We supply science kits to schools and hobby clubs, and want one that shows what a little light can do.
We need a small light-powered legged robot: its legs stay where they stand, and its body spins above them in bursts.

1. Volume: 500 a year, in small lots.
2. Size: everything, turning parts included, stays within a circle of 95 mm and a height of 110 mm, to fit our storage trays.
3. Mass: 30 g at most.
4. It runs on light alone, without a battery or a switch. It starts by itself in light and stops in shade.
5. It gives at least one burst every second in full sun, one every 10 seconds at 200 mm from a 60 W filament lamp, and one every 2 minutes in a classroom at 500 lux.
6. Each burst turns the body by at least 30 degrees, so that a class can see it. The body can turn the same way without end.
7. The legs keep their place on a smooth desk at every speed that the body reaches, full sun included. The robot must not creep or rock visibly.
8. If a knock tilts it by up to 20 degrees in any direction, it drops back onto its feet.
9. Pupils will push down on it. When the legs are pushed down onto the desk, they must spring back.
10. It is used in dry rooms at 10 to 35 °C, on a desk or window sill.

**Design reasoning**

**What the brief comes down to**

Light gives milliamperes, and a motor needs hundreds of them for a moment, so charge must be saved up and released. The body turns without end, so wires across the joint are a problem. It is tall and light on thin legs, so balance matters more than strength. The load cases are the robot's weight of 0.25 N, a knock to 20°, a push down to the desk, and running in full sun, which I put at 50 to 400 rpm.

**Saving light for a burst**

1. *A store, not a direct connection.* The motor is a 3 V type that stalls at 0.25 A and 0.8 mN m, which is 3.2 mN m per ampere. At the lamp I expect 1.2 mA from the cells. Connected directly, that gives 0.004 mN m, far below the drag of brushes and bushes, which I put at 0.05 to 0.2 mN m.

2. *4,700 µF, emptied from 2.8 V to 0.8 V.* This releases 0.0047 × 2.0 = 9.4 mC. Recharging takes 9.4/25 = 0.4 s in sun, 9.4/1.2 = 8 s at the lamp, and 9.4/0.12 = 78 s at 500 lux.

3. *Two cells in series.* Each gives 3 V and 25 mA in full sun. In parallel they would have only 0.2 V in hand over the firing voltage, and less in dim light.

4. *A detector and a latch.* A voltage detector that draws 1 µA fires two transistors, which hold each other on until the store is nearly empty. At 0.8 V the 12 Ω motor still draws more than the cells give, so the latch lets go.

**Which half of the motor turns**

5. *The shaft stands still and the motor's case turns.* With the motor fixed in the stand, either the cells' current crosses the joint through slip rings, or the cells stay on the stand and little is left to spin. With the shaft held in the stand, cells, store, circuit and motor case all turn together, and no wire crosses the joint.

6. *No gearing.* A burst gives 9.4 mC × 3.2 = 0.030 mN m s. On a body of about 3.3 × 10⁻⁶ kg m² that makes 9 rad/s before drag, which is enough at 0.1 mN m of drag but not at 0.2 (check 6). A gear train would add friction.

7. *Bearings.* The motor's two bronze bushes carry the body, and its weight of about 0.2 N rests on a thrust collar.

**A body that balances on a 1 mm shaft**

8. *Motor and capacitor are stacked.* Beside the motor, the 5.6 g capacitor would sit about 12 mm off the axis, and 67 g mm would need a counterweight. On top of it, the offset is 0.45 mm. The stack brings the robot to 98.1 mm, within the height.

9. *Cells side by side.* The pair is 56 mm wide and sweeps 69 mm. End to end with the same 6 mm gap they would sweep 78 mm, with about a third more inertia.

10. *The nose is the counterweight.* The cells' centre lies 4 mm behind the shaft (6.2 g × 4 = 25 g mm). The mast's top runs forward to 25 mm ahead of the shaft and carries the board there. I estimate the centre of mass within 0.1 mm of the shaft. A slot in the strip that joins the cells lets them shift 0.5 mm fore and aft, to trim what the build leaves in that direction.

**Legs that stay put**

11. *Four feet, 40.5 mm from the axis.* The centre of mass is about 61 mm up. Four feet put the tipping line at 40.5 × cos 45° = 28.6 mm, and atan(28.6/61) = 25°. Three feet at the edge of the 95 mm circle give atan(23.8/61) = 21°, which leaves nothing for the legs' flex.

12. *Friction holds the stand.* The feet resist about 0.3 × 0.25 N × 40.5 mm = 3.0 mN m. The burst peaks at 0.22 A × 3.2 = 0.7 mN m.

13. *Each leg dips before it rises to the knee.* The dip is 6.2 mm above the desk and lands first when the robot is pushed down. Without it the hub would land, after 14 mm, and the legs would bend more than twice as far. Under the robot's weight the stress where the dip begins is 0.0625 N × 26.3 mm / 0.69 mm³ = 2.4 MPa. The hips are folded 2° further than drawn, since the weight opens them.

14. *A stock gear as hub.* Two 0.8 mm strips alone would grip the shaft too briefly. A nylon model gear with a 0.95 mm bore holds the 1 mm shaft over more than 4 mm. Its teeth do nothing.

**One sheet for every strip**

15. *White rigid PVC, 0.8 mm.* Motor, cells and capacitor take about 18 g of the 30, so the structure must be thin. All strips together weigh about 4 g. Aluminium of that thickness would weigh twice as much and could short the bare solder tags.

16. *Cut flat with a die, folded hot over forms.* A simple cutting die and a form for each shape suit 500 sets a year; an injection mould for each doesn't. It asks for constant thickness, inside radii of 0.8 mm or more, and blanks that unfold. PVC isn't laser-cut, because it gives off hydrogen chloride.

**Making**

- PVC: two leg strips, cradle, mast, cell strip. Heat to about 110 °C and hold on the form until under 40 °C.
- Board: etched and drilled FR4, 1.6 mm, with the voltage detector and its chip resistor (neither is drawn) soldered flat on it.
- Bridge wire: tinned copper, cut to length.
- Bought: gear, motor, cells, capacitor, transistors, diode, resistors, detector, screws, nuts, spacer, tape, leads.

**Assembly**

1. Glue both leg strips to the gear crosswise, in a jig that takes the four feet.
2. Press the shaft in flush with the hub's end. Solder the two motor leads to the tags.
3. Pass one motor lead through the cradle, slide the cradle on from the side, 1.2 mm low, raise it onto the motor's boss, and glue both flats.
4. Solder the board's parts, the capacitor and all four leads while the board is loose.
5. Glue the cells to their strip and solder the bridge.
6. Glue nuts and spacer to the mast, then screw on board and cells. Lead red and black through the nose to the cells' outer pads.
7. Bring the mast to the cradle from behind, drive the back screw, and run in cement.
8. Lay the motor leads down beside the capacitor and wind both tapes.
9. Run it under a lamp and shift the cells until it runs still.

The cells come off with one screw, once their leads are unsoldered. The board is soldered to the taped capacitor and, like the glued-in motor, isn't meant to be replaced.

**Check against the brief**

1. 500 a year: met; no piece needs a mould of its own.
2. Size: met, 82.5 mm over the feet and 98.1 mm high.
3. Mass: met, 25 g by estimate.
4. Light alone: met, as there is no battery or switch. Starting by itself is to be tested; I expect it from about 200 lux. Stopping: met in shade darker than that, where the store can't reach 2.8 V.
5. Burst rate: 0.4 s, 8 s and 78 s by calculation. To be tested, above all at 500 lux, where the capacitor's leakage takes part of 0.12 mA. At +20%, the usual tolerance, it takes 9.4 s and 94 s, and only 0.026 mA may leak at 500 lux: capacitors must be chosen for that.
6. Turn per burst: to be tested. At 0.1 mN m of drag I expect about 60°, at 0.2 only a little over 20°, which misses the 30°, so motors must be selected for low drag. Endless turning: met.
7. Keeping its place: met against the motor's torque. Rocking, and the creep that it could cause, are to be tested: I estimate the legs' own rocking speed at 300 rpm, inside the running range, so the robot depends on its trim. The slot trims only fore and aft; if it still rocks, a sideways trim or stiffer legs must be added.
8. Knock: met, 25° with stiff legs and about 23° with their flex.
9. Push down: to be tested. I estimate under 20 MPa in the legs at landing, against about 50 MPa for PVC. A push on the cells also bends the mast, whose stress is still to be worked out.
10. Dry rooms: met. There is no sealing. Up to 35 °C on a sunny sill: not shown. PVC softens at about 75 °C, and how warm the strip under the dark cells gets must be worked out before release.

Weak spots: a single leg bent by hand yields at about 50 × 0.69 / 26.3 = 1.3 N, and a filament lamp closer than 200 mm softens the PVC. The kit's instructions must warn of both.

design.py (build123d, millimetres) builds the pieces and their assembly, and ends with product, the parts list, where each made piece names the folder of its shop programs. Its other words: bodies: what moves as one, the first standing still; joins: how the copies of a body hold; joints: a tree, each at 0 in the pose drawn; cables: drawn only; order: each copy with the way it comes from, and how far; show: about six seconds of the product at work; in_place: wound, tied or threaded where it sits; yearly: how many are made in a year; spec: the ratings, loads, sizes and flows of such a product; drives: what moves each axis.

FILE: design.py
"""A solar spinner. The stand holds the motor's shaft, and the whole body turns on it in bursts."""

from math import acos, copysign, cos, degrees, pi, radians, sin, tan

from build123d import *


SHEET = 0.8  # white rigid PVC, all strips
BEND_R = 0.8  # inside radius of a square fold
SPIN = -45  # the body's angle on the stand

# Hub gear: a stock model gear, which serves only as a disc
MODULE = 0.4
TEETH = 62
PRESSURE_ANGLE = 20
TOOTH_ROOT_R = 0.12
GEAR_T = 1.2
GEAR_TOP = 18  # above the table
WINDOWS = 4
WINDOW_D = 5.2
WINDOW_R = 6.8
HUB_D = 3.4  # pilot of both leg strips
HUB_L = 2.8  # under the web
PILOT_PLAY = 0.2
BORE_D = 0.95  # as sold: a press fit on a 1 mm motor shaft
LEAD_IN = 0.3  # chamfer of bore, hub and the strips' holes
ROOT_R = 0.3  # at the foot of the hub
DRAFT = 1

# Legs
LEG_W = 7
TROUGH_W = 6.5
KNEE_W = 5.3
FOOT_W = 2
HIP_X = 13  # from the axis to the fold, which begins clear of the gear's teeth
TROUGH_Z = 9.3  # centre of the trough's bend
TROUGH_R = 2.3
THIGH_ANGLE = 60
THIGH_L = 14.5
KNEE_R = 3.6
SHIN_ANGLE = 70
HIP_PRESET = 2  # each hip is folded so much further, and the robot's weight opens it as drawn

# Motor: size N30, 12 x 10 x 20, with its plain 1 mm shaft
MOTOR_Z = 21.5  # the can's front face above the table
MOTOR_D = 12
MOTOR_FLATS = 10
CAN_L = 19.5  # with the end cap, the stock length of 20
CAN_WALL = 0.5
CAN_EDGE = 0.8
END_CAP_L = 0.5
END_CAP_EDGE = 0.3
CRIMP = (0.8, 1)  # notches in the can's rim, which key the end cap's lugs: width, depth
CRIMP_ANGLE = 35
BOSS_D = 5
BOSS_H = 1
SHAFT_D = 1
SHAFT_L = 7.5  # from the can's face; pressed in flush with the hub's end, which sets the body's height
SPIGOT_L = 3.5  # of the end cap, in the can
BRUSH_ROOM_D = 7
BRUSH_ROOM_TOP = 19
BUSH_D = 3  # sintered bronze
BUSH_L = 1.4
BUSH_PLAY = 0.03
END_PLAY = 0.2
MAGNET_BORE = 8
MAGNET_W = 6.4
MAGNET_Z = (2.5, 14.5)
CORE_D = 7.5  # three-pole laminated armature
CORE_Z = (3.5, 13.5)
CORE_HUB_D = 2.2
POLES = 3
POLE_W = 1
SHOE_T = 0.6
SLOT_W = 1
COIL_R = (1.5, 2.7)
COIL_T = 0.9
COMMUTATOR_D = 2.2
COMMUTATOR_Z = (15.5, 18.7)
BAR_GAP = 0.2
BRUSH_T = 0.15
BRUSH_Z = (16.7, 17.7)
TAG_X = 4.6
TAG_W = 1.2
TAG_H = 2

# Cradle and mast
STRIP_W = 8
GLUE_LINE = 0.05  # on each of the motor's flats, and between the loop's ends, which lap at the back
HEAD_ROOM = 4  # between end cap and roof, for the tags and their wires
LAP_END = 2  # the inner end stops this far short of the loop's underside
SEAT_D = 5.1  # in the floor: it centres the N30's 5 mm front boss
SHAFT_SLOT = 3  # from the seat to one side: the shaft passes, the boss doesn't
SEAT_LIFT = 1.2  # the cradle comes on so much lower, and is then raised onto the boss
MAST_FOOT = 23
MAST_TOP = 94.5
NOSE_Y = -25
NOSE_H = 7
NOSE_R = 1.2
CHIN_END = -4  # rear end of the nose's lower leg
BACK_SCREW_Z = 42.5  # its tip stands over the end cap, so that the boss can't leave its seat
BACK_SCREW = (1.4, 4, 2.5, 0.6)  # thread-forming, 1.4 x 4: thread, length, head, head height
BACK_CLEAR_D = 1.6
BACK_PILOT_D = 1.1  # through both ends of the lap

# Top screw and board screw are alike, and so are their nuts
SCREW = (2, 6, 4, 1.1)  # M2 x 6, low pan head
CLEAR_D = 2.2
NUT = (2, 4, 1.6)  # ISO 4032 M2

# Cells
CELL_W = 25
CELL_L = 34
CELL_T = 2.8
CELL_BOARD_T = 0.8
CELL_CORNER = 1
CELL_EDGE = 4  # width of the epoxy's rounded edge
CELL_GAP = 6
CELL_FRONT = -13  # here the nose and its board balance the cells about the shaft
FINGERS = 6
FINGER_PITCH = 3.3
FINGER_W = 0.35
FINGER_END = 1.5  # from the cell's ends
BUS_W = 1
METAL_T = 0.1
PAD = (4, 3)  # solder pads on the back
PAD_X = 9.5
PAD_Y = 14.5
BRIDGE_D = 0.6
BRIDGE_L = 14
CELL_STRIP_L = 20
CELL_STRIP_W = 14
EAR_ROOT = 0.4  # two ears fold down astride the mast, and keep the cells square
EAR_L = 1.2
EAR_PLAY = 0.1  # a side
TRIM = 0.5  # the strip's slot lets the cells shift so far each way, to trim the balance
TOP_SCREW_Y = -5.5

# Capacitor and tape. The can stands on the cradle and is taped to the mast, which gives for one that is 0.5 thicker.
CAP_D = 12.5  # the stock radial can 12.5 x 35
CAP_L = 35  # up to 2 more: its straight leads then go further through the board, and are soldered in a jig that holds the can's base
CAP_EDGE = 1
CAP_BEAD = 3  # rolled groove, from the sealed end
CAP_BEAD_R = 1
CAP_BEAD_DEPTH = 0.6
CAP_RIM = 1.5
CAP_RECESS = 0.3
CAP_VENT = (8, 0.4, 0.2)  # cross scored in the base: length, width, depth
CAP_PITCH = 5
CAP_LEAD_D = 0.6
TAPE_T = 0.05
MOTOR_TAPE_W = 6
MOTOR_TAPE_Z = 33
CAP_TAPE_W = 10
CAP_TAPE_Z = 52.5
CAP_TAPE_LAP = (10, 70)  # degrees to the right of the front, between which its end lies on its first turn

BOARD_W = 11
BOARD_L = 25
BOARD_T = 1.6
BOARD_CORNER = 2  # at the front
BOARD_FRONT = -2.5
BOARD_SCREW_Y = -20.5
SPACER = (6, 0.8)  # keeps the solder joints off the nose
LEAD_OUT = 0.4  # clipped leads
TO92_D = 4.6
TO92_FLAT = 1.3
TO92_H = 4.6
TO92_STAND = 4.4
TO92_PITCH = 1.27
TO92_LEAD = 0.4
DIODE = (2.6, 5.2, 0.7, 1.2)  # DO-41 on end: body, its length, wire, height above the board
RESISTOR = (2.3, 6.3, 0.55, 2.6)  # 0207 on end
AXIAL_PITCH = 2.54
HAIRPIN_R = 1.2
NPN_AT = (-1.7, 3.6, 0)  # x, y, angle
PNP_AT = (2.7, 10.8, 180)
DIODE_AT = (3.2, 4.9, -90)
RESISTOR_AT = (-0.8, 8, 90)
WIRE_HOLE_X = 4.25
MOTOR_HOLE_Y = (15.2, 0)  # plus, collector
CELL_HOLE_Y = 20  # behind the chin's end
TO92_HOLE = 0.75
LEAD_HOLE = 0.8
WIRE_HOLE = 1
CELL_WIRE_D = 1.5
MOTOR_WIRE_D = 1
WIRE_ANGLES = (-130, 105)  # from the capacitor's front, where the motor's wires run down under the tape

# Worked out
FOLD = BEND_R + SHEET  # what a square fold takes of an outside size
UPPER_LEGS_Z = GEAR_TOP
LOWER_LEGS_Z = GEAR_TOP - GEAR_T - SHEET
LEG_HOLE_D = HUB_D + PILOT_PLAY
MOTOR_TOP = CAN_L + END_CAP_L
CRADLE_Z = MOTOR_Z - SHEET
CRADLE_H = MOTOR_TOP + HEAD_ROOM + 2 * SHEET
CRADLE_HALF = MOTOR_FLATS / 2 + GLUE_LINE + SHEET
CRADLE_BACK = CRADLE_HALF + GLUE_LINE + SHEET
MAST_Y = CRADLE_BACK  # the mast's front face
MAST_BACK = MAST_Y + SHEET
CHIN_Z = MAST_TOP - NOSE_H
CAP_Y = MAST_Y - CAP_D / 2
CAP_Z = CRADLE_Z + CRADLE_H
BOARD_Z = CHIN_Z - SPACER[1]  # the solder side
CELL_X = (CELL_GAP + CELL_W) / 2
CELL_Y = CELL_FRONT + CELL_L / 2
CELL_Z = MAST_TOP + SHEET
EAR_GAP = STRIP_W + 2 * EAR_PLAY
EAR_W = (CELL_STRIP_L - EAR_GAP) / 2
MOTOR_HOLES = [(WIRE_HOLE_X, y) for y in MOTOR_HOLE_Y]
CELL_HOLES = [(side * WIRE_HOLE_X, CELL_HOLE_Y) for side in (1, -1)]  # plus, minus
CAP_TAPE_TOP = CAP_TAPE_Z + CAP_TAPE_W
WIRE_R = (CAP_D + MOTOR_WIRE_D) / 2
LEFT_WIRE, RIGHT_WIRE = [(WIRE_R * sin(radians(angle)), CAP_Y - WIRE_R * cos(radians(angle))) for angle in WIRE_ANGLES]


def leg_table(root_z):
    """Bend table of one leg, from the axis outward. The shin is as long as it takes to reach the table top."""
    drop = root_z - BEND_R - TROUGH_Z
    trough, knee = TROUGH_R + SHEET / 2, KNEE_R + SHEET / 2
    thigh, shin = radians(THIGH_ANGLE), radians(SHIN_ANGLE)
    knee_z = TROUGH_Z - trough * cos(thigh) + THIGH_L * sin(thigh) - knee * cos(thigh)
    return [(HIP_X, LEG_W, -90, BEND_R),
            (drop, TROUGH_W, 90 + THIGH_ANGLE, TROUGH_R),
            (THIGH_L, KNEE_W, -THIGH_ANGLE - SHIN_ANGLE, KNEE_R),
            ((knee_z + KNEE_R * cos(shin)) / sin(shin), FOOT_W, 0, 0)]


# A row of a bend table: a straight, the width at its end, and the angle and inside radius of the bend that follows.
# A strip starts on a plane that lies in its middle, with y along the strip; positive angles fold toward the plane's z.
LEG_START = Plane((0, 0, SHEET / 2), x_dir=(0, -1, 0), z_dir=(0, 0, 1))

# From the inner end of the lap up, over the roof, down the front, along the floor and up the back
CRADLE_START = Plane((0, CRADLE_HALF - SHEET / 2, LAP_END), x_dir=(1, 0, 0), z_dir=(0, -1, 0))
CRADLE_TABLE = [(CRADLE_H - LAP_END - FOLD, STRIP_W, 90, BEND_R),
                (2 * CRADLE_HALF - 2 * FOLD, STRIP_W, 90, BEND_R),
                (CRADLE_H - 2 * FOLD, STRIP_W, 90, BEND_R),
                (CRADLE_HALF + CRADLE_BACK - 2 * FOLD, STRIP_W, 90, BEND_R),
                (CRADLE_H - SHEET - FOLD, STRIP_W, 0, 0)]

# From the cell strip's rear edge back and down; the tip narrows, as a lead-in
EAR_START = Plane(((EAR_GAP + EAR_W) / 2, CELL_STRIP_W, SHEET / 2), x_dir=(1, 0, 0), z_dir=(0, 0, 1))
EAR_TABLE = [(EAR_ROOT, EAR_W, -90, BEND_R),
             (EAR_L, EAR_W - 2 * LEAD_IN, 0, 0)]

# From the foot up, forward under the cells, down the nose and back over the board
NOSE_FOLD = NOSE_R + SHEET
MAST_START = Plane((0, MAST_Y + SHEET / 2, 0), x_dir=(1, 0, 0), z_dir=(0, -1, 0))
MAST_TABLE = [(MAST_TOP - MAST_FOOT - NOSE_FOLD, STRIP_W, 90, NOSE_R),
              (MAST_BACK - NOSE_Y - 2 * NOSE_FOLD, STRIP_W, 90, NOSE_R),
              (NOSE_H - 2 * NOSE_FOLD, STRIP_W, 90, NOSE_R),
              (CHIN_END - NOSE_Y - NOSE_FOLD, STRIP_W, 0, 0)]


def bent_strip(plane, table):
    """A strip of the sheet, flange by flange and bend by bend."""
    width = table[0][1]
    with BuildPart() as strip:
        for length, end_width, angle, radius in table:
            with BuildSketch(plane):
                Polygon((-width / 2, 0), (width / 2, 0), (end_width / 2, length), (-end_width / 2, length), align=None)
            extrude(amount=SHEET / 2, both=True)
            end, width = plane.origin + plane.y_dir * length, end_width
            if angle:
                side = copysign(1, angle)
                bend = Axis(end + plane.z_dir * side * (radius + SHEET / 2), plane.x_dir * side)
                with BuildSketch(Plane(end, x_dir=plane.x_dir, z_dir=plane.y_dir)):
                    Rectangle(width, SHEET)
                revolve(axis=bend, revolution_arc=abs(angle))
                plane = Plane(bend.position + (end - bend.position).rotate(Axis((0, 0, 0), bend.direction), abs(angle)), x_dir=plane.x_dir,
                              z_dir=plane.z_dir.rotate(Axis((0, 0, 0), bend.direction), abs(angle)))
    return strip.part


def leg_strip(root_z, gear_side):
    """Two legs in one strip. Its hole is countersunk on the face that lies on the gear: 1 the top, -1 the underside."""
    leg = bent_strip(LEG_START, leg_table(root_z))
    with BuildPart() as legs:
        add(leg)
        mirror(about=Plane.YZ)
        with Locations(Plane((0, 0, SHEET * (gear_side > 0)), z_dir=(0, 0, gear_side))):
            CounterSinkHole(LEG_HOLE_D / 2, LEG_HOLE_D / 2 + LEAD_IN, depth=SHEET, counter_sink_angle=90)
    return legs.part


def make_upper_legs():
    return leg_strip(UPPER_LEGS_Z, -1)


def make_lower_legs():
    return leg_strip(LOWER_LEGS_Z, 1)


def make_hub_gear():
    pitch_r = MODULE * TEETH / 2
    base_r, root_r, tip_r = pitch_r * cos(radians(PRESSURE_ANGLE)), pitch_r - 1.25 * MODULE, pitch_r + MODULE
    involute = lambda r: tan(acos(base_r / r)) - acos(base_r / r)
    half = lambda r: degrees(pi / TEETH / 2 + involute(pitch_r) - involute(r))
    flank = lambda side: [Vector(r, 0).rotate(Axis.Z, side * half(r)) for r in (root_r, pitch_r, tip_r)]
    with BuildSketch() as tooth:
        with BuildLine():
            ThreePointArc(*flank(1))
            ThreePointArc(*flank(-1))
            Line(flank(1)[2], flank(-1)[2])
            Polyline(flank(1)[0], (root_r - MODULE, 0), flank(-1)[0])
        make_face()
    with BuildPart() as gear:
        with BuildSketch() as web:
            Circle(root_r)
            with PolarLocations(0, TEETH):
                add(tooth.sketch)
            fillet(web.vertices().filter_by(lambda v: Vector(v).length < pitch_r), TOOTH_ROOT_R)
            with PolarLocations(WINDOW_R, WINDOWS, start_angle=45):
                Circle(WINDOW_D / 2, mode=Mode.SUBTRACT)
        extrude(amount=-GEAR_T)
        with BuildSketch():
            Circle(HUB_D / 2)
        extrude(amount=SHEET, taper=DRAFT)
        with BuildSketch(Plane.XY.offset(-GEAR_T)):
            Circle(HUB_D / 2)
        extrude(amount=-HUB_L, taper=DRAFT)
        rounds = gear.edges().filter_by(GeomType.CIRCLE).filter_by(lambda e: e.radius < WINDOW_D / 2 - LEAD_IN and e.is_closed)
        fillet(rounds.filter_by_position(Axis.Z, -GEAR_T - ROOT_R, ROOT_R), ROOT_R)
        chamfer(gear.edges().group_by(Axis.Z)[0], LEAD_IN)
        with Locations((0, 0, SHEET)):
            CounterSinkHole(BORE_D / 2, BORE_D / 2 + LEAD_IN, counter_sink_angle=90)
    return gear.part


def make_cradle():
    """A closed loop: its ends are cemented together on the form, and the back screw goes through both."""
    loop = bent_strip(CRADLE_START, CRADLE_TABLE)
    with BuildPart() as cradle:
        add(loop)
        with BuildSketch():
            Circle(SEAT_D / 2)
            Rectangle(STRIP_W, SHAFT_SLOT, align=(Align.MAX, Align.CENTER))
        extrude(amount=SHEET, mode=Mode.SUBTRACT)
        with BuildSketch(Plane.XZ):
            with Locations((0, BACK_SCREW_Z - CRADLE_Z)):
                Circle(BACK_PILOT_D / 2)
        extrude(amount=-CRADLE_BACK, mode=Mode.SUBTRACT)
    return cradle.part


def make_mast():
    strip = bent_strip(MAST_START, MAST_TABLE)
    with BuildPart() as mast:
        add(strip)
        for z, y in ((MAST_TOP - SHEET, TOP_SCREW_Y), (CHIN_Z, BOARD_SCREW_Y)):
            with BuildSketch(Plane.XY.offset(z - MAST_FOOT)):
                with Locations((0, y)):
                    Circle(CLEAR_D / 2)
            extrude(amount=SHEET, mode=Mode.SUBTRACT)
        with BuildSketch(Plane.XZ):
            with Locations((0, BACK_SCREW_Z - MAST_FOOT)):
                Circle(BACK_CLEAR_D / 2)
        extrude(amount=-MAST_BACK, mode=Mode.SUBTRACT)
    return mast.part


def make_cell_strip():
    ear = bent_strip(EAR_START, EAR_TABLE)
    with BuildPart() as strip:
        with BuildSketch():
            Rectangle(CELL_STRIP_L, CELL_STRIP_W, align=(Align.CENTER, Align.MIN))
            with Locations((0, TOP_SCREW_Y - CELL_FRONT)):
                SlotCenterToCenter(2 * TRIM, CLEAR_D, rotation=90, mode=Mode.SUBTRACT)
        extrude(amount=SHEET)
        add(ear)
        mirror(ear, about=Plane.YZ)
    return strip.part


def make_bridge_wire():
    with BuildPart() as wire:
        with BuildSketch(Plane.YZ):
            Circle(BRIDGE_D / 2)
        extrude(amount=BRIDGE_L / 2, both=True)
    return wire.part


def can_section(inset=0):
    with BuildSketch() as section:
        Circle(MOTOR_D / 2 - inset)
        Rectangle(MOTOR_D, MOTOR_FLATS - 2 * inset, mode=Mode.INTERSECT)
    return section.sketch


def crimp_section():
    """Where the can's rim is notched."""
    with BuildSketch() as section:
        for side in (-1, 1):
            with PolarLocations(MOTOR_D / 2, 2, start_angle=side * CRIMP_ANGLE):
                Rectangle(4 * CAN_WALL, CRIMP[0])
        Circle(MOTOR_D / 2, mode=Mode.INTERSECT)
    return section.sketch


def make_motor_can():
    with BuildPart() as can:
        extrude(can_section(), amount=CAN_L)
        fillet(can.edges().group_by(Axis.Z)[0], CAN_EDGE)
        with BuildSketch():
            Circle(BOSS_D / 2)
        extrude(amount=-BOSS_H)
        fillet(can.edges().group_by(Axis.Z)[0], LEAD_IN)
        with BuildSketch(Plane.XY.offset(CAN_WALL)):
            add(can_section(CAN_WALL))
        extrude(amount=CAN_L, mode=Mode.SUBTRACT)
        with BuildSketch(Plane.XY.offset(CAN_L)):
            add(crimp_section())
        extrude(amount=-CRIMP[1], mode=Mode.SUBTRACT)
        Hole(BUSH_D / 2)
    return can.part


def make_motor_magnet():
    with BuildPart() as magnet:
        with BuildSketch(Plane.XY.offset(MAGNET_Z[0])):
            Circle(MOTOR_D / 2 - CAN_WALL)
            Circle(MAGNET_BORE / 2, mode=Mode.SUBTRACT)
            Rectangle(MOTOR_D, MAGNET_W, align=(Align.MIN, Align.CENTER), mode=Mode.INTERSECT)
        extrude(amount=MAGNET_Z[1] - MAGNET_Z[0])
    return magnet.part


def make_motor_bush():
    with BuildPart() as bush:
        with BuildSketch():
            Circle(BUSH_D / 2)
            Circle((SHAFT_D + BUSH_PLAY) / 2, mode=Mode.SUBTRACT)
        extrude(amount=BUSH_L)
    return bush.part


def make_motor_brush():
    """A leaf that lies on the commutator, and its solder tag, which stands out of the end cap."""
    # The leaf's preload and the windings' ends on the commutator are the motor maker's, and aren't drawn
    tip, tag = -COMMUTATOR_D / 2, TAG_X - TAG_W / 2
    with BuildPart() as brush:
        with BuildSketch(Plane.XZ.offset(COMMUTATOR_D / 2)):
            Polygon((tip, BRUSH_Z[0]), (tag + TAG_W, BRUSH_Z[0]), (tag + TAG_W, MOTOR_TOP + TAG_H), (tag, MOTOR_TOP + TAG_H),
                    (tag, BRUSH_Z[1]), (tip, BRUSH_Z[1]), align=None)
        extrude(amount=BRUSH_T)
    return brush.part


def make_motor_end_cap():
    brush = make_motor_brush()
    with BuildPart() as cap:
        with BuildSketch(Plane.XY.offset(CAN_L)):
            add(can_section())
        extrude(amount=END_CAP_L)
        fillet(cap.edges().group_by(Axis.Z)[-1], END_CAP_EDGE)
        with BuildSketch(Plane.XY.offset(CAN_L)):
            add(can_section(CAN_WALL))
        extrude(amount=-SPIGOT_L)
        with BuildSketch(Plane.XY.offset(CAN_L)):
            add(crimp_section())
        extrude(amount=-CRIMP[1])
        with BuildSketch(Plane.XY.offset(MOTOR_TOP)):
            Circle(BOSS_D / 2)
        extrude(amount=BOSS_H)
        with BuildSketch(Plane.XY.offset(BRUSH_ROOM_TOP)):
            Circle(BRUSH_ROOM_D / 2)
        extrude(amount=-CAN_L, mode=Mode.SUBTRACT)
        with BuildSketch(Plane.XY.offset(BRUSH_ROOM_TOP)):
            Circle(BUSH_D / 2)
        extrude(amount=BUSH_L, mode=Mode.SUBTRACT)
        with PolarLocations(0, 2):
            add(brush, mode=Mode.SUBTRACT)
    return cap.part


def make_motor_rotor():
    """Shaft and armature core, with a thrust collar at each bush. The body's weight rests on the upper one."""
    with BuildPart() as rotor:
        with BuildSketch(Plane.XY.offset(-SHAFT_L)):
            Circle(SHAFT_D / 2)
        extrude(amount=SHAFT_L + BRUSH_ROOM_TOP + BUSH_L - END_PLAY)
        chamfer(rotor.edges().group_by(Axis.Z)[0], SHAFT_D / 5)
        with BuildSketch(Plane.XY.offset(CORE_Z[0])):
            Circle(CORE_D / 2)
            Circle(CORE_D / 2 - SHOE_T, mode=Mode.SUBTRACT)
            with PolarLocations(CORE_D / 2, POLES, start_angle=180 / POLES):
                Rectangle(CORE_D / 2, SLOT_W, mode=Mode.SUBTRACT)
            with PolarLocations(0, POLES):
                Rectangle((CORE_D - SHOE_T) / 2, POLE_W, align=(Align.MIN, Align.CENTER))
            Circle(CORE_HUB_D / 2)
        extrude(amount=CORE_Z[1] - CORE_Z[0])
        for z in (CAN_WALL + END_PLAY, COMMUTATOR_Z[1]):
            with BuildSketch(Plane.XY.offset(z)):
                Circle(COMMUTATOR_D / 2)
            extrude(amount=BRUSH_ROOM_TOP - COMMUTATOR_Z[1])
    return rotor.part


def make_motor_coil():
    stack = CORE_Z[1] - CORE_Z[0]
    with BuildPart() as coil:
        with BuildSketch(Plane.YZ.offset(COIL_R[0])):
            with Locations((0, CORE_Z[0] + stack / 2)):
                RectangleRounded(POLE_W + 2 * COIL_T, stack + 2 * COIL_T, COIL_T)
                Rectangle(POLE_W, stack, mode=Mode.SUBTRACT)
        extrude(amount=COIL_R[1] - COIL_R[0])
    return coil.part


def make_motor_commutator():
    with BuildPart() as commutator:
        with BuildSketch(Plane.XY.offset(COMMUTATOR_Z[0])):
            Circle(COMMUTATOR_D / 2)
            Circle(SHAFT_D / 2, mode=Mode.SUBTRACT)
            with PolarLocations(COMMUTATOR_D / 2, POLES):
                Rectangle(2 * BAR_GAP, BAR_GAP, mode=Mode.SUBTRACT)
        extrude(amount=COMMUTATOR_Z[1] - COMMUTATOR_Z[0])
    return commutator.part


def epoxy_section(width, lower=0):
    with BuildSketch() as section:
        with BuildLine():
            top = Line((0, CELL_T - lower), (width / 2 - CELL_EDGE, CELL_T - lower))
            edge = TangentArc(top @ 1, (width / 2, CELL_BOARD_T - lower), tangent=(1, 0))
            Polyline(edge @ 1, (0, CELL_BOARD_T - lower), top @ 0)
        make_face()
        mirror(about=Plane.YZ)
    return section.sketch


def make_cell_pad():
    with BuildPart() as pad:
        with BuildSketch():
            Rectangle(*PAD)
        extrude(amount=METAL_T)
    return pad.part


def make_cell_conductors():
    """The collecting fingers and their bus bar."""
    with BuildPart() as conductors:
        with BuildSketch(Plane.YZ):
            add(epoxy_section(CELL_L))
            add(epoxy_section(CELL_L, METAL_T), mode=Mode.SUBTRACT)
        extrude(amount=CELL_W / 2, both=True)
        with BuildSketch():
            with GridLocations(FINGER_PITCH, 0, FINGERS, 1):
                Rectangle(FINGER_W, CELL_L - 2 * FINGER_END)
            with Locations((0, CELL_L / 2 - FINGER_END - BUS_W / 2)):
                Rectangle((FINGERS - 1) * FINGER_PITCH + FINGER_W, BUS_W)
        extrude(amount=2 * CELL_T, mode=Mode.INTERSECT)
    return conductors.part


def make_cell_board():
    with BuildPart() as board:
        with BuildSketch():
            RectangleRounded(CELL_W, CELL_L, CELL_CORNER)
        extrude(amount=CELL_BOARD_T)
        with BuildSketch():
            with Locations((-PAD_X, PAD_Y), (PAD_X, PAD_Y)):
                Rectangle(*PAD)
        extrude(amount=METAL_T, mode=Mode.SUBTRACT)
    return board.part


def make_cell():
    """The silicon in its cushion of epoxy."""
    conductors = make_cell_conductors()
    with BuildPart() as cell:
        with BuildSketch():
            RectangleRounded(CELL_W, CELL_L, CELL_CORNER)
        extrude(amount=2 * CELL_T)
        for plane, width in ((Plane.XZ, CELL_W), (Plane.YZ, CELL_L)):
            with BuildSketch(plane):
                add(epoxy_section(width))
            extrude(amount=CELL_L, both=True, mode=Mode.INTERSECT)
        add(conductors, mode=Mode.SUBTRACT)
    return cell.part


def make_capacitor():
    with BuildPart() as can:
        with BuildSketch(Plane.XZ) as section:
            Rectangle(CAP_D / 2, CAP_L, align=Align.MIN)
            fillet(section.vertices().group_by(Axis.X)[-1], CAP_EDGE)
            with Locations((CAP_D / 2 + CAP_BEAD_R - CAP_BEAD_DEPTH, CAP_L - CAP_BEAD)):
                Circle(CAP_BEAD_R, mode=Mode.SUBTRACT)
            with Locations((0, 0), (0, CAP_L)):
                Rectangle(CAP_D - 2 * CAP_RIM, 2 * CAP_RECESS, mode=Mode.SUBTRACT)
        revolve(axis=Axis.Z)
        with BuildSketch(Plane.XY.offset(CAP_RECESS)):
            with PolarLocations(0, 2, angular_range=180):
                Rectangle(*CAP_VENT[:2])
        extrude(amount=CAP_VENT[2], mode=Mode.SUBTRACT)
    return can.part


def round_wire(corners, radius, d):
    with BuildPart() as wire:
        with BuildLine() as path:
            FilletPolyline(*corners, radius=radius)
        with BuildSketch(Plane(corners[0], z_dir=Vector(corners[1]) - Vector(corners[0]))):
            Circle(d / 2)
        sweep(path=path.wire())
    return wire.part


def make_capacitor_lead():
    with BuildPart() as lead:
        with BuildSketch(Plane.XY.offset(CAP_L - CAP_RECESS)):
            Circle(CAP_LEAD_D / 2)
        extrude(amount=BOARD_Z + LEAD_OUT - CAP_Z - CAP_L + CAP_RECESS)
    return lead.part


def make_transistor():
    with BuildPart() as case:
        with BuildSketch(Plane.XY.offset(TO92_STAND)):
            Circle(TO92_D / 2)
            with Locations((0, -TO92_FLAT)):
                Rectangle(TO92_D, TO92_D, align=(Align.CENTER, Align.MAX), mode=Mode.SUBTRACT)
            with Locations((0, -TO92_FLAT)):
                Rectangle(TO92_D, TO92_FLAT, align=(Align.CENTER, Align.MIN))
        extrude(amount=TO92_H)
    return case.part


def make_transistor_lead():
    with BuildPart() as lead:
        with BuildSketch(Plane.XY.offset(TO92_STAND)):
            Rectangle(TO92_LEAD, TO92_LEAD)
        extrude(amount=-TO92_STAND - BOARD_T - LEAD_OUT)
    return lead.part


def axial_body(d, length, wire_d, stand):
    with BuildPart() as body:
        with BuildSketch(Plane.XY.offset(stand)):
            Circle(d / 2)
        extrude(amount=length)
        fillet(body.edges().filter_by(GeomType.CIRCLE), d / 8)
    return body.part


def axial_lead(d, length, wire_d, stand):
    with BuildPart() as lead:
        with BuildSketch(Plane.XY.offset(stand)):
            Circle(wire_d / 2)
        extrude(amount=-stand - BOARD_T - LEAD_OUT)
    return lead.part


def axial_hairpin(d, length, wire_d, stand):
    """The far lead of a part that stands on end, bent back into the board."""
    head = stand + length
    top = head + HAIRPIN_R + wire_d
    return round_wire([(0, 0, head), (0, 0, top), (AXIAL_PITCH, 0, top), (AXIAL_PITCH, 0, -BOARD_T - LEAD_OUT)], HAIRPIN_R, wire_d)


def make_diode():
    return axial_body(*DIODE)


def make_diode_lead():
    return axial_lead(*DIODE)


def make_diode_hairpin():
    return axial_hairpin(*DIODE)


def make_resistor():
    return axial_body(*RESISTOR)


def make_resistor_lead():
    return axial_lead(*RESISTOR)


def make_resistor_hairpin():
    return axial_hairpin(*RESISTOR)


def on_board(at, along=0):
    """The point of the board that lies so far along a part's row of leads."""
    x, y, angle = at
    return (x + along * cos(radians(angle)), y + along * sin(radians(angle)))


# Reference: hole size, and the holes in the order of the pins
BOARD_HOLES = {
    "Q1": (TO92_HOLE, [on_board(NPN_AT, k * TO92_PITCH) for k in (-1, 0, 1)]),
    "Q2": (TO92_HOLE, [on_board(PNP_AT, k * TO92_PITCH) for k in (-1, 0, 1)]),
    "D1": (WIRE_HOLE, [on_board(DIODE_AT), on_board(DIODE_AT, AXIAL_PITCH)]),
    "R1": (LEAD_HOLE, [on_board(RESISTOR_AT), on_board(RESISTOR_AT, AXIAL_PITCH)]),
    "C1": (LEAD_HOLE, [(side * CAP_PITCH / 2, CAP_Y - BOARD_SCREW_Y) for side in (1, -1)]),
    "M1": (WIRE_HOLE, MOTOR_HOLES),
    "J1": (WIRE_HOLE, CELL_HOLES),
}


def make_board():
    with BuildPart() as board:
        with BuildSketch() as outline:
            with Locations((0, BOARD_FRONT)):
                Rectangle(BOARD_W, BOARD_L, align=(Align.CENTER, Align.MIN))
            fillet(outline.vertices().group_by(Axis.Y)[0], BOARD_CORNER)
            Circle(CLEAR_D / 2, mode=Mode.SUBTRACT)
            for d, holes in BOARD_HOLES.values():
                with Locations(*holes):
                    Circle(d / 2, mode=Mode.SUBTRACT)
        extrude(amount=BOARD_T)
    return board.part


def make_spacer():
    with BuildPart() as spacer:
        with BuildSketch():
            Circle(SPACER[0] / 2)
            Circle(CLEAR_D / 2, mode=Mode.SUBTRACT)
        extrude(amount=SPACER[1])
    return spacer.part


def pan_screw(d, length, head_d, head_h):
    with BuildPart() as screw:
        with BuildSketch():
            Circle(head_d / 2)
        extrude(amount=head_h)
        fillet(screw.edges().group_by(Axis.Z)[-1], head_h / 2)
        with BuildSketch():
            Circle(d / 2)
        extrude(amount=-length)
        chamfer(screw.edges().group_by(Axis.Z)[0], d / 10)
        for plane in (Plane.XZ, Plane.YZ):  # cross recess
            with BuildSketch(plane):
                Polygon((-d / 5, head_h / 4), (d / 5, head_h / 4), (d / 1.8, head_h), (-d / 1.8, head_h), align=None)
            extrude(amount=d / 8, both=True, mode=Mode.SUBTRACT)
    return screw.part


def hexagon_nut(d, flats, height):
    with BuildPart() as nut:
        with BuildSketch():
            RegularPolygon(flats / 2, 6, major_radius=False, rotation=30)
            Circle(d / 2, mode=Mode.SUBTRACT)
        extrude(amount=height)
    return nut.part


def make_top_screw():
    return pan_screw(*SCREW)


def make_board_screw():
    return pan_screw(*SCREW)


def make_back_screw():
    return pan_screw(*BACK_SCREW)


def make_top_nut():
    return hexagon_nut(*NUT)


def make_board_nut():
    return hexagon_nut(*NUT)


def tape_band(width, circles):
    """A band drawn tight round circles (x, y, radius), which are given anticlockwise."""
    def outline(more):
        sides = []
        for (xa, ya, ra), (xb, yb, rb) in zip(circles, circles[1:] + circles[:1]):
            run = Vector(xb - xa, yb - ya)
            out = run.normalized().rotate(Axis.Z, -degrees(acos((ra - rb) / run.length)))
            sides.append((Vector(xa, ya) + out * (ra + more), Vector(xb, yb) + out * (rb + more)))
        with BuildSketch() as shape:
            with BuildLine():
                for (a, b), (c, _) in zip(sides, sides[1:] + sides[:1]):
                    Line(a, b)
                    TangentArc(b, c, tangent=b - a)
            make_face()
        return shape.sketch

    outer, inner = outline(TAPE_T), outline(0)
    with BuildPart() as band:
        with BuildSketch():
            add(outer)
            add(inner, mode=Mode.SUBTRACT)
        extrude(amount=width)
    return band.part


def make_motor_tape():
    """Round motor, cradle and mast, below the back screw's head."""
    x, r, can = STRIP_W / 2 - TAPE_T / 2, TAPE_T / 2, MOTOR_D / 2
    front, back = -CRADLE_HALF + r, MAST_BACK - r
    return tape_band(MOTOR_TAPE_W, [(-x, front, r), (x, front, r), (0, 0, can), (x, back, r), (-x, back, r), (0, 0, can)])


def make_capacitor_tape():
    x, r = STRIP_W / 2 - TAPE_T / 2, TAPE_T / 2
    wire, back = MOTOR_WIRE_D / 2 + TAPE_T, MAST_BACK - r
    band = tape_band(CAP_TAPE_W, [(0, CAP_Y, CAP_D / 2), (*RIGHT_WIRE, wire), (x, back, r), (-x, back, r), (*LEFT_WIRE, wire)])
    with BuildPart() as tape:
        add(band)
        with BuildSketch():
            Polygon((0, CAP_Y), *[(CAP_D * sin(radians(angle)), CAP_Y - CAP_D * cos(radians(angle))) for angle in CAP_TAPE_LAP], align=None)
            with Locations((0, CAP_Y)):
                Circle(CAP_D / 2 + 2 * TAPE_T, mode=Mode.INTERSECT)
                Circle(CAP_D / 2 + r, mode=Mode.SUBTRACT)
        extrude(amount=CAP_TAPE_W)
    return tape.part


BODY = Rot(0, 0, SPIN)
MOTOR = BODY * Pos(0, 0, MOTOR_Z)
BOARD = BODY * Pos(0, BOARD_SCREW_Y, BOARD_Z) * Rot(0, 180, 0)
CELLS = [BODY * Pos(side * CELL_X, CELL_Y, CELL_Z) for side in (-1, 1)]
CAPACITOR = BODY * Pos(0, CAP_Y, CAP_Z)


def part_place(at):
    return BOARD * Pos(at[0], at[1], BOARD_T) * Rot(0, 0, at[2])

if __name__ == "__main__":
    magnet, bush, brush, coil = make_motor_magnet(), make_motor_bush(), make_motor_brush(), make_motor_coil()
    cell, cell_board, conductors = make_cell(), make_cell_board(), make_cell_conductors()
    transistor, transistor_lead = make_transistor(), make_transistor_lead()
    capacitor_lead, pad = make_capacitor_lead(), make_cell_pad()
    assembly = Compound(children=[
        Pos(0, 0, GEAR_TOP) * make_hub_gear(),  # Hub gear-1
        Pos(0, 0, UPPER_LEGS_Z) * make_upper_legs(),  # Upper legs-1
        Pos(0, 0, LOWER_LEGS_Z) * Rot(0, 0, 90) * make_lower_legs(),  # Lower legs-1
        MOTOR * make_motor_rotor(),  # Motor rotor-1
        *[MOTOR * Rot(0, 0, k * 360 / POLES) * coil for k in range(POLES)],  # Motor coil
        MOTOR * make_motor_commutator(),  # Motor commutator-1
        MOTOR * make_motor_can(),  # Motor can-1
        MOTOR * make_motor_end_cap(),  # Motor end cap-1
        *[MOTOR * Rot(0, 0, angle) * magnet for angle in (0, 180)],  # Motor magnet
        *[MOTOR * Rot(0, 0, angle) * brush for angle in (0, 180)],  # Motor brush
        *[MOTOR * Pos(0, 0, z) * bush for z in (CAN_WALL - BUSH_L, BRUSH_ROOM_TOP)],  # Motor bush
        BODY * Pos(0, 0, CRADLE_Z) * make_cradle(),  # Cradle-1
        BODY * Pos(0, 0, MOTOR_TAPE_Z) * make_motor_tape(),  # Motor tape-1
        BODY * Pos(0, 0, MAST_FOOT) * make_mast(),  # Mast-1
        BODY * Pos(0, MAST_BACK, BACK_SCREW_Z) * Rot(-90, 0, 0) * make_back_screw(),  # Back screw-1
        CAPACITOR * make_capacitor(),  # Capacitor-1
        *[CAPACITOR * Pos(side * CAP_PITCH / 2, 0, 0) * capacitor_lead for side in (-1, 1)],  # Capacitor lead
        BODY * Pos(0, 0, CAP_TAPE_Z) * make_capacitor_tape(),  # Capacitor tape-1
        BOARD * make_board(),  # Board-1
        BOARD * Pos(0, 0, -SPACER[1]) * make_spacer(),  # Spacer-1
        BOARD * Pos(0, 0, BOARD_T) * make_board_screw(),  # Board screw-1
        BODY * Pos(0, BOARD_SCREW_Y, CHIN_Z + SHEET) * make_board_nut(),  # Board nut-1
        part_place(NPN_AT) * transistor,  # NPN transistor-1
        *[part_place(NPN_AT) * Pos(k * TO92_PITCH, 0, 0) * transistor_lead for k in (-1, 0, 1)],  # NPN lead
        part_place(PNP_AT) * transistor,  # PNP transistor-1
        *[part_place(PNP_AT) * Pos(k * TO92_PITCH, 0, 0) * transistor_lead for k in (-1, 0, 1)],  # PNP lead
        part_place(DIODE_AT) * make_diode(),  # Diode-1
        part_place(DIODE_AT) * make_diode_lead(),  # Diode lead-1
        part_place(DIODE_AT) * make_diode_hairpin(),  # Diode hairpin-1
        part_place(RESISTOR_AT) * make_resistor(),  # Resistor-1
        part_place(RESISTOR_AT) * make_resistor_lead(),  # Resistor lead-1
        part_place(RESISTOR_AT) * make_resistor_hairpin(),  # Resistor hairpin-1
        BODY * Pos(0, CELL_FRONT, MAST_TOP) * make_cell_strip(),  # Cell strip-1
        *[place * cell for place in CELLS],  # Solar cell
        *[place * cell_board for place in CELLS],  # Cell board
        *[place * conductors for place in CELLS],  # Cell conductors
        *[place * Pos(side * PAD_X, PAD_Y, 0) * pad for place in CELLS for side in (-1, 1)],  # Cell pad
        BODY * Pos(0, CELL_Y + PAD_Y, CELL_Z - BRIDGE_D / 2) * make_bridge_wire(),  # Bridge wire-1
        BODY * Pos(0, TOP_SCREW_Y, CELL_Z) * make_top_screw(),  # Top screw-1
        BODY * Pos(0, TOP_SCREW_Y, MAST_TOP - SHEET) * Rot(0, 180, 0) * make_top_nut(),  # Top nut-1
    ])


def turned(v):
    """A point or direction of the body, as the body stands."""
    return [round(n, 3) for n in Vector(*v).rotate(Axis.Z, SPIN)]


def wire_run(d, finish, points, start, end):
    """A wire through points of the body, with its directions at both ends."""
    points = [Vector(*p) for p in points]
    along = lambda a, b, c: Vector(*DOWN) if CAP_TAPE_Z <= b.Z <= CAP_TAPE_TOP else (b - a).normalized() + (c - b).normalized()  # straight under the tape
    ways = [Vector(*start), *map(along, points, points[1:], points[2:]), Vector(*end)]
    return {"d": d, "finish": finish, "through": [["body", turned(p), turned(w.normalized())] for p, w in zip(points, ways)]}


def unit(name, material, finish, grams):
    return {"bought": name, "material": material, "finish": finish, "grams": grams}


def thread(male, d, pitch, start, end):
    return {"male": male, "d": d, "pitch": pitch, "from": [0, 0, start], "to": [0, 0, end]}


def screw(name, finish, grams, sizes, pitch):
    return {**unit(f"{name}, cross recess", "steel", finish, grams), "threads": [thread(True, sizes[0], pitch, 0, -sizes[1])]}


def copies(name, count):
    return [f"{name}-{k + 1}" for k in range(count)]


def round_capacitor(angle, z):
    """Where a motor wire lies on the capacitor, so many degrees to the right of its front."""
    r = CAP_D / 2 + 0.8 * MOTOR_WIRE_D
    return (r * sin(radians(angle)), CAP_Y - r * cos(radians(angle)), z)


# The wires' ways
UNDER_CELL = CELL_Z - CELL_WIRE_D / 2
PARTS_Z = BOARD_Z - BOARD_T
TAG_Z = MOTOR_Z + MOTOR_TOP + TAG_H
TAG_Y = COMMUTATOR_D / 2 + BRUSH_T / 2
MOTOR_PADS = [(-x, BOARD_SCREW_Y + y, PARTS_Z) for x, y in MOTOR_HOLES]
CELL_PADS = [(-x, BOARD_SCREW_Y + y, BOARD_Z + CELL_WIRE_D / 2) for x, y in CELL_HOLES]
RED_WAY = [(CELL_X + PAD_X, CELL_Y + PAD_Y, UNDER_CELL), (22, 7, 94.3), (15.5, -2.5, 93.3), (9.5, -7.4, 91.4), (3, -9.5, 90.8), (-3.4, -9.6, 90.6),
           (-6.7, -8.1, 90), (-8, -4.9, 89.2), (-6.9, -1.9, 88.2), CELL_PADS[0]]
BLACK_WAY = [(-CELL_X - PAD_X, CELL_Y + PAD_Y, UNDER_CELL), (-22, 7, 94.3), (-14.5, -4.5, 94), (-9.5, -9.4, 91.7), (-4, -11.3, 89.4), (2.8, -11.2, 89.2),
             (6.7, -9.5, 89), (8.3, -5.8, 88.6), (7, -2.1, 88), CELL_PADS[1]]
LEFT_WAY = [MOTOR_PADS[0], (-4.7, -5, 80.5), round_capacitor(-68, 77), round_capacitor(-105, 75.5), round_capacitor(-130, 71.5),
            (*LEFT_WIRE, CAP_TAPE_TOP), (*LEFT_WIRE, CAP_TAPE_Z), (-5.4, 4.8, 46.5), (-TAG_X, TAG_Y + BRUSH_T, TAG_Z - TAG_H / 3)]
RIGHT_WAY = [MOTOR_PADS[1], (-5.1, -18.2, 81.5), (-5.3, -14.3, 77.3), (-3.5, -9.7, 74), round_capacitor(5, 72.6), round_capacitor(40, 71.9),
             round_capacitor(70, 69.4), round_capacitor(95, 66), (*RIGHT_WIRE, CAP_TAPE_TOP), (*RIGHT_WIRE, CAP_TAPE_Z),
             (6.6, 2.1, 46), (TAG_X, BRUSH_T - TAG_Y, TAG_Z - TAG_H / 3)]

MOTOR_UNIT = "brushed DC motor N30, 12 x 10 x 20, 3 V, 8000 rpm, 0.25 A and 0.8 mN m stalled, shaft 1 mm"
CELL_UNIT = "epoxy solar cell 34 x 25, 3 V 25 mA"
CAP_UNIT = "electrolytic capacitor 4700 uF 10 V, 12.5 x 35"
NPN_UNIT = "NPN transistor S8050, TO-92"
PNP_UNIT = "PNP transistor S8550, TO-92"
DIODE_UNIT = "rectifier diode 1N4001, DO-41"
RESISTOR_UNIT = "carbon film resistor 2k2 0.25 W"
M2_SCREW = "machine screw M2 x 6, low pan head, nylon locking patch"
TAPE = "clear polyester adhesive tape"
WHITE = "#e9e8dc plastic"
NYLON = "#deded6 plastic"
GREEN = "#1f7a68 plastic"

STAND = ["Hub gear-1", "Upper legs-1", "Lower legs-1"]
ROTOR = ["Motor rotor-1", "Motor commutator-1", *copies("Motor coil", POLES)]
STATOR = ["Motor can-1", "Motor end cap-1", *copies("Motor magnet", 2), *copies("Motor brush", 2), *copies("Motor bush", 2)]
PARTS = [["PNP transistor-1", *copies("PNP lead", 3)], ["Resistor-1", "Resistor lead-1", "Resistor hairpin-1"], ["NPN transistor-1", *copies("NPN lead", 3)],
         ["Diode-1", "Diode lead-1", "Diode hairpin-1"], ["Capacitor-1", *copies("Capacitor lead", 2)]]
PANELS = [[f"Solar cell-{k}", f"Cell board-{k}", f"Cell conductors-{k}", f"Cell pad-{2 * k - 1}", f"Cell pad-{2 * k}"] for k in (1, 2)]
FRAME = ["Cradle-1", "Motor tape-1", "Mast-1", "Back screw-1", "Capacitor tape-1", "Board-1", "Spacer-1", "Board screw-1", "Board nut-1",
         "Cell strip-1", "Bridge wire-1", "Top screw-1", "Top nut-1"]
UP, DOWN = [0, 0, 1], [0, 0, -1]

product = {
    "name": "Solar spinner",
    "yearly": 500,
    "pieces": {
        "Hub gear": unit("nylon spur gear for models, module 0.4, 62 teeth, bore 0.95", "PA6", NYLON, 0.57),
        "Upper legs": {"folder": "upper_legs", "material": "PVC", "finish": WHITE},
        "Lower legs": {"folder": "lower_legs", "material": "PVC", "finish": WHITE},
        "Cradle": {"folder": "cradle", "material": "PVC", "finish": WHITE},
        "Mast": {"folder": "mast", "material": "PVC", "finish": WHITE},
        "Cell strip": {"folder": "cell_strip", "material": "PVC", "finish": WHITE},
        "Bridge wire": {"folder": "bridge_wire", "material": "copper", "finish": "tin"},
        "Board": {"folder": "board", "material": "FR4", "finish": "#9a8638 plastic"},
        "Motor can": unit(MOTOR_UNIT, "steel", "zinc steel", 2.8),
        "Motor end cap": unit(MOTOR_UNIT, "PA6", "black plastic", 0.3),
        "Motor magnet": unit(MOTOR_UNIT, "ferrite", "#38383a plastic", 0.55),
        "Motor brush": unit(MOTOR_UNIT, "phosphor bronze", "tin", 0.013),
        "Motor bush": unit(MOTOR_UNIT, "sintered bronze", "bronze", 0.06),
        "Motor rotor": unit(MOTOR_UNIT, "steel", "steel", 1.6),
        "Motor coil": unit(MOTOR_UNIT, "copper", "copper", 0.17),
        "Motor commutator": unit(MOTOR_UNIT, "copper", "copper", 0.04),
        "Solar cell": unit(CELL_UNIT, "epoxy", "#101114 plastic", 1.8),
        "Cell board": unit(CELL_UNIT, "FR4", "#2c2b18 plastic", 1.25),
        "Cell conductors": unit(CELL_UNIT, "silver", "tin", 0.04),
        "Cell pad": unit(CELL_UNIT, "copper", "tin", 0.01),
        "Capacitor": unit(CAP_UNIT, "aluminium", "#1f3634 plastic", 5.6),
        "Capacitor lead": unit(CAP_UNIT, "copper", "tin", 0.015),
        "NPN transistor": unit(NPN_UNIT, "epoxy", "black plastic", 0.15),
        "NPN lead": unit(NPN_UNIT, "copper", "tin", 0.009),
        "PNP transistor": unit(PNP_UNIT, "epoxy", "black plastic", 0.15),
        "PNP lead": unit(PNP_UNIT, "copper", "tin", 0.009),
        "Diode": unit(DIODE_UNIT, "epoxy", "black plastic", 0.08),
        "Diode lead": unit(DIODE_UNIT, "copper", "tin", 0.01),
        "Diode hairpin": unit(DIODE_UNIT, "copper", "tin", 0.045),
        "Resistor": unit(RESISTOR_UNIT, "ceramic", "#c9c44a paint", 0.08),
        "Resistor lead": unit(RESISTOR_UNIT, "copper", "tin", 0.009),
        "Resistor hairpin": unit(RESISTOR_UNIT, "copper", "tin", 0.03),
        "Motor tape": unit(f"{TAPE}, {MOTOR_TAPE_W} wide, 55 long", "PET", "clear #dedfd6", 0.02),
        "Capacitor tape": unit(f"{TAPE}, {CAP_TAPE_W} wide, 55 long", "PET", "clear #364644", 0.03),
        "Spacer": unit("plastic washer 2.2 x 6 x 0.8, nylon", "PA6", NYLON, 0.023),
        "Top screw": screw(M2_SCREW, "nickel", 0.22, SCREW, 0.4),
        "Board screw": screw(M2_SCREW, "nickel", 0.22, SCREW, 0.4),
        "Back screw": screw("thread-forming screw for plastics 1.4 x 4, low pan head", "blackened steel", 0.06, BACK_SCREW, -0.45),
        "Top nut": {"bought": "ISO4032 M2", "finish": "brass"},
        "Board nut": {"bought": "ISO4032 M2", "finish": "brass"},
    },
    "bodies": {"stand": STAND + ROTOR, "body": STATOR + FRAME + sum(PARTS + PANELS, [])},
    "joins": [
        ["Upper legs-1", "Hub gear-1", "glue"], ["Lower legs-1", "Hub gear-1", "glue"],  # cyanoacrylate on roughened, primed nylon
        ["Motor rotor-1", "Hub gear-1", "press"],
        ["Cradle-1", "Motor can-1", "glue"],  # cyanoacrylate, run in along both flats once the boss is seated
        ["Mast-1", "Cradle-1", "glue"],  # PVC cement, run in once the back screw has drawn them together
        *[[small, "Mast-1", "glue"] for small in ("Top nut-1", "Board nut-1", "Spacer-1")],  # stuck on over a pin in the hole, so that they are captive
        # The tapes stick by their own adhesive; no glue is added
        ["Motor tape-1", "Motor can-1", "glue"], ["Motor tape-1", "Cradle-1", "glue"], ["Motor tape-1", "Mast-1", "glue"],
        ["Capacitor tape-1", "Capacitor-1", "glue"], ["Capacitor tape-1", "Mast-1", "glue"],
        *[[lead, "Board-1", "solder"] for part in PARTS for lead in part[1:]],
        *[pair for epoxy, board, fingers, *pads in PANELS  # a cell is bought whole: cast in epoxy, with etched pads
          for pair in ([epoxy, board, "glue"], [fingers, epoxy, "glue"], *([pad, board, "glue"] for pad in pads))],
        ["Cell board-1", "Cell strip-1", "glue"], ["Cell board-2", "Cell strip-1", "glue"],
        ["Bridge wire-1", "Cell pad-2", "solder"], ["Bridge wire-1", "Cell pad-3", "solder"],
    ],
    "joints": [{"name": "spin", "type": "hinge", "on": "stand", "moves": "body", "at": [0, 0, MOTOR_Z], "axis": UP}],
    # Direct drive. One burst takes the body to about 50 rpm; in full sun the bursts add up, to between 50 and 400 rpm as the bushes' friction allows.
    # The legs' rocking speed, about 300 rpm, lies in that range, so the body is balanced: its centre of mass lies within 0.1 mm of the shaft.
    "drives": [{"joint": "spin", "by": ["Motor can-1", "Motor rotor-1"], "rated": 0.0002, "peak": 0.0006, "speed": 600}],
    # One rail: the two cells, in series by the bridge wire, give 25 mA at up to 6 V in full sun. The red and black wires take it to the board's
    # holes marked + and -, and charge the 4700 uF store. At 2.8 V a detector that draws 1 uA turns the NPN on; the two transistors latch and
    # empty the store to 0.8 V, and the burst peaks at 0.22 A. There the 12 ohm motor still draws twice what the cells give, so the latch lets go.
    # It fires every 0.5 s in sun, every 8 s at 200 mm from a 60 W bulb (1.2 mA), and every 80 s at 500 lux (0.12 mA); it needs about 200 lux.
    # The motor (0.22 A in a burst) hangs on the green wires: the left one from plus, the right one to the NPN's collector; the diode takes its flyback.
    # The cells limit their own current, so there is no fuse. They are the only sensor: there is no brake, encoder or stop button, and shade stops it.
    # No wire crosses the joint. All wires are soldered, without plugs; their bared ends and the solder aren't drawn
    "cables": [
        wire_run(CELL_WIRE_D, "#b01e1e plastic", RED_WAY, (0, -1, 0), (1, 0.15, -0.2)),
        wire_run(CELL_WIRE_D, "black plastic", BLACK_WAY, (0, -1, 0), (-1, 0.25, -0.15)),
        wire_run(MOTOR_WIRE_D, GREEN, LEFT_WAY, DOWN, (0.1, -1, -0.4)),
        wire_run(MOTOR_WIRE_D, GREEN, RIGHT_WAY, (-0.3, 0.4, -1), (-0.4, -1, -0.4)),
    ],
    # Every wire is soldered in the open, away from the PVC. The comments say when: the wires have no steps of their own
    "order": [
        {"put": ["Lower legs-1"]},  # in a jig that takes the four feet, and sets the two strips crosswise
        {"put": ["Hub gear-1"], "from": UP, "travel": 15},
        {"put": ["Upper legs-1"], "from": UP, "travel": 30},
        {"put": ROTOR + STATOR, "from": UP, "travel": 15},  # pressed home with the hub on an anvil; then the green wires go on the bare tags
        {"put": ["Cradle-1"], "path": [[0, 0, -SEAT_LIFT], turned((20, 0, 0))]},  # over the right green wire, and 0.8 clear of its tag
        {"group": "circuit", "steps": [  # the red, black and green wires go into the board last, while it is still loose
            {"put": ["Board-1"]},
            *[{"put": part, "from": DOWN, "travel": 15} for part in PARTS]]},
        {"group": "cells", "steps": [
            {"put": ["Cell strip-1"]},
            *[{"put": panel, "from": UP, "travel": 10} for panel in PANELS],
            {"put": ["Bridge wire-1"], "from": DOWN, "travel": 10}]},
        {"group": "body", "steps": [
            {"put": ["Mast-1"]},
            {"put": ["Top nut-1"], "from": turned((1, 0, 0)), "travel": 15},
            {"put": ["Board nut-1"], "from": turned((1, 0, 0)), "travel": 15},
            {"put": ["Spacer-1"], "from": DOWN, "travel": 10},
            {"put": ["@circuit"], "from": DOWN, "travel": 70},
            {"put": ["Board screw-1"], "from": DOWN, "travel": 25},
            {"put": ["@cells"], "from": UP, "travel": 15},
            {"put": ["Top screw-1"], "from": UP, "travel": 12}]},  # then red and black go through the nose, and onto the cells' outer pads
        {"put": ["@body"], "path": [UP, turned((0, 20, 0))]},  # from behind, within the green wires' length, until the capacitor stands on the cradle
        {"put": ["Back screw-1"], "from": turned((0, 1, 0)), "travel": 10},
        {"put": ["Capacitor tape-1"], "in_place": "wound"},
        {"put": ["Motor tape-1"], "in_place": "wound"},  # last, the robot is tried under a lamp, and the cells are shifted until it runs still
    ],
    "show": [{"move": {"spin": 55 * burst}, "seconds": seconds} for burst in range(1, 10) for seconds in (0.35, 0.35)],
    # For dry rooms, and 200 mm or more from a filament lamp, which would soften the PVC
    "spec": {"grams": 25, "volts": 3, "ip": 0},
}
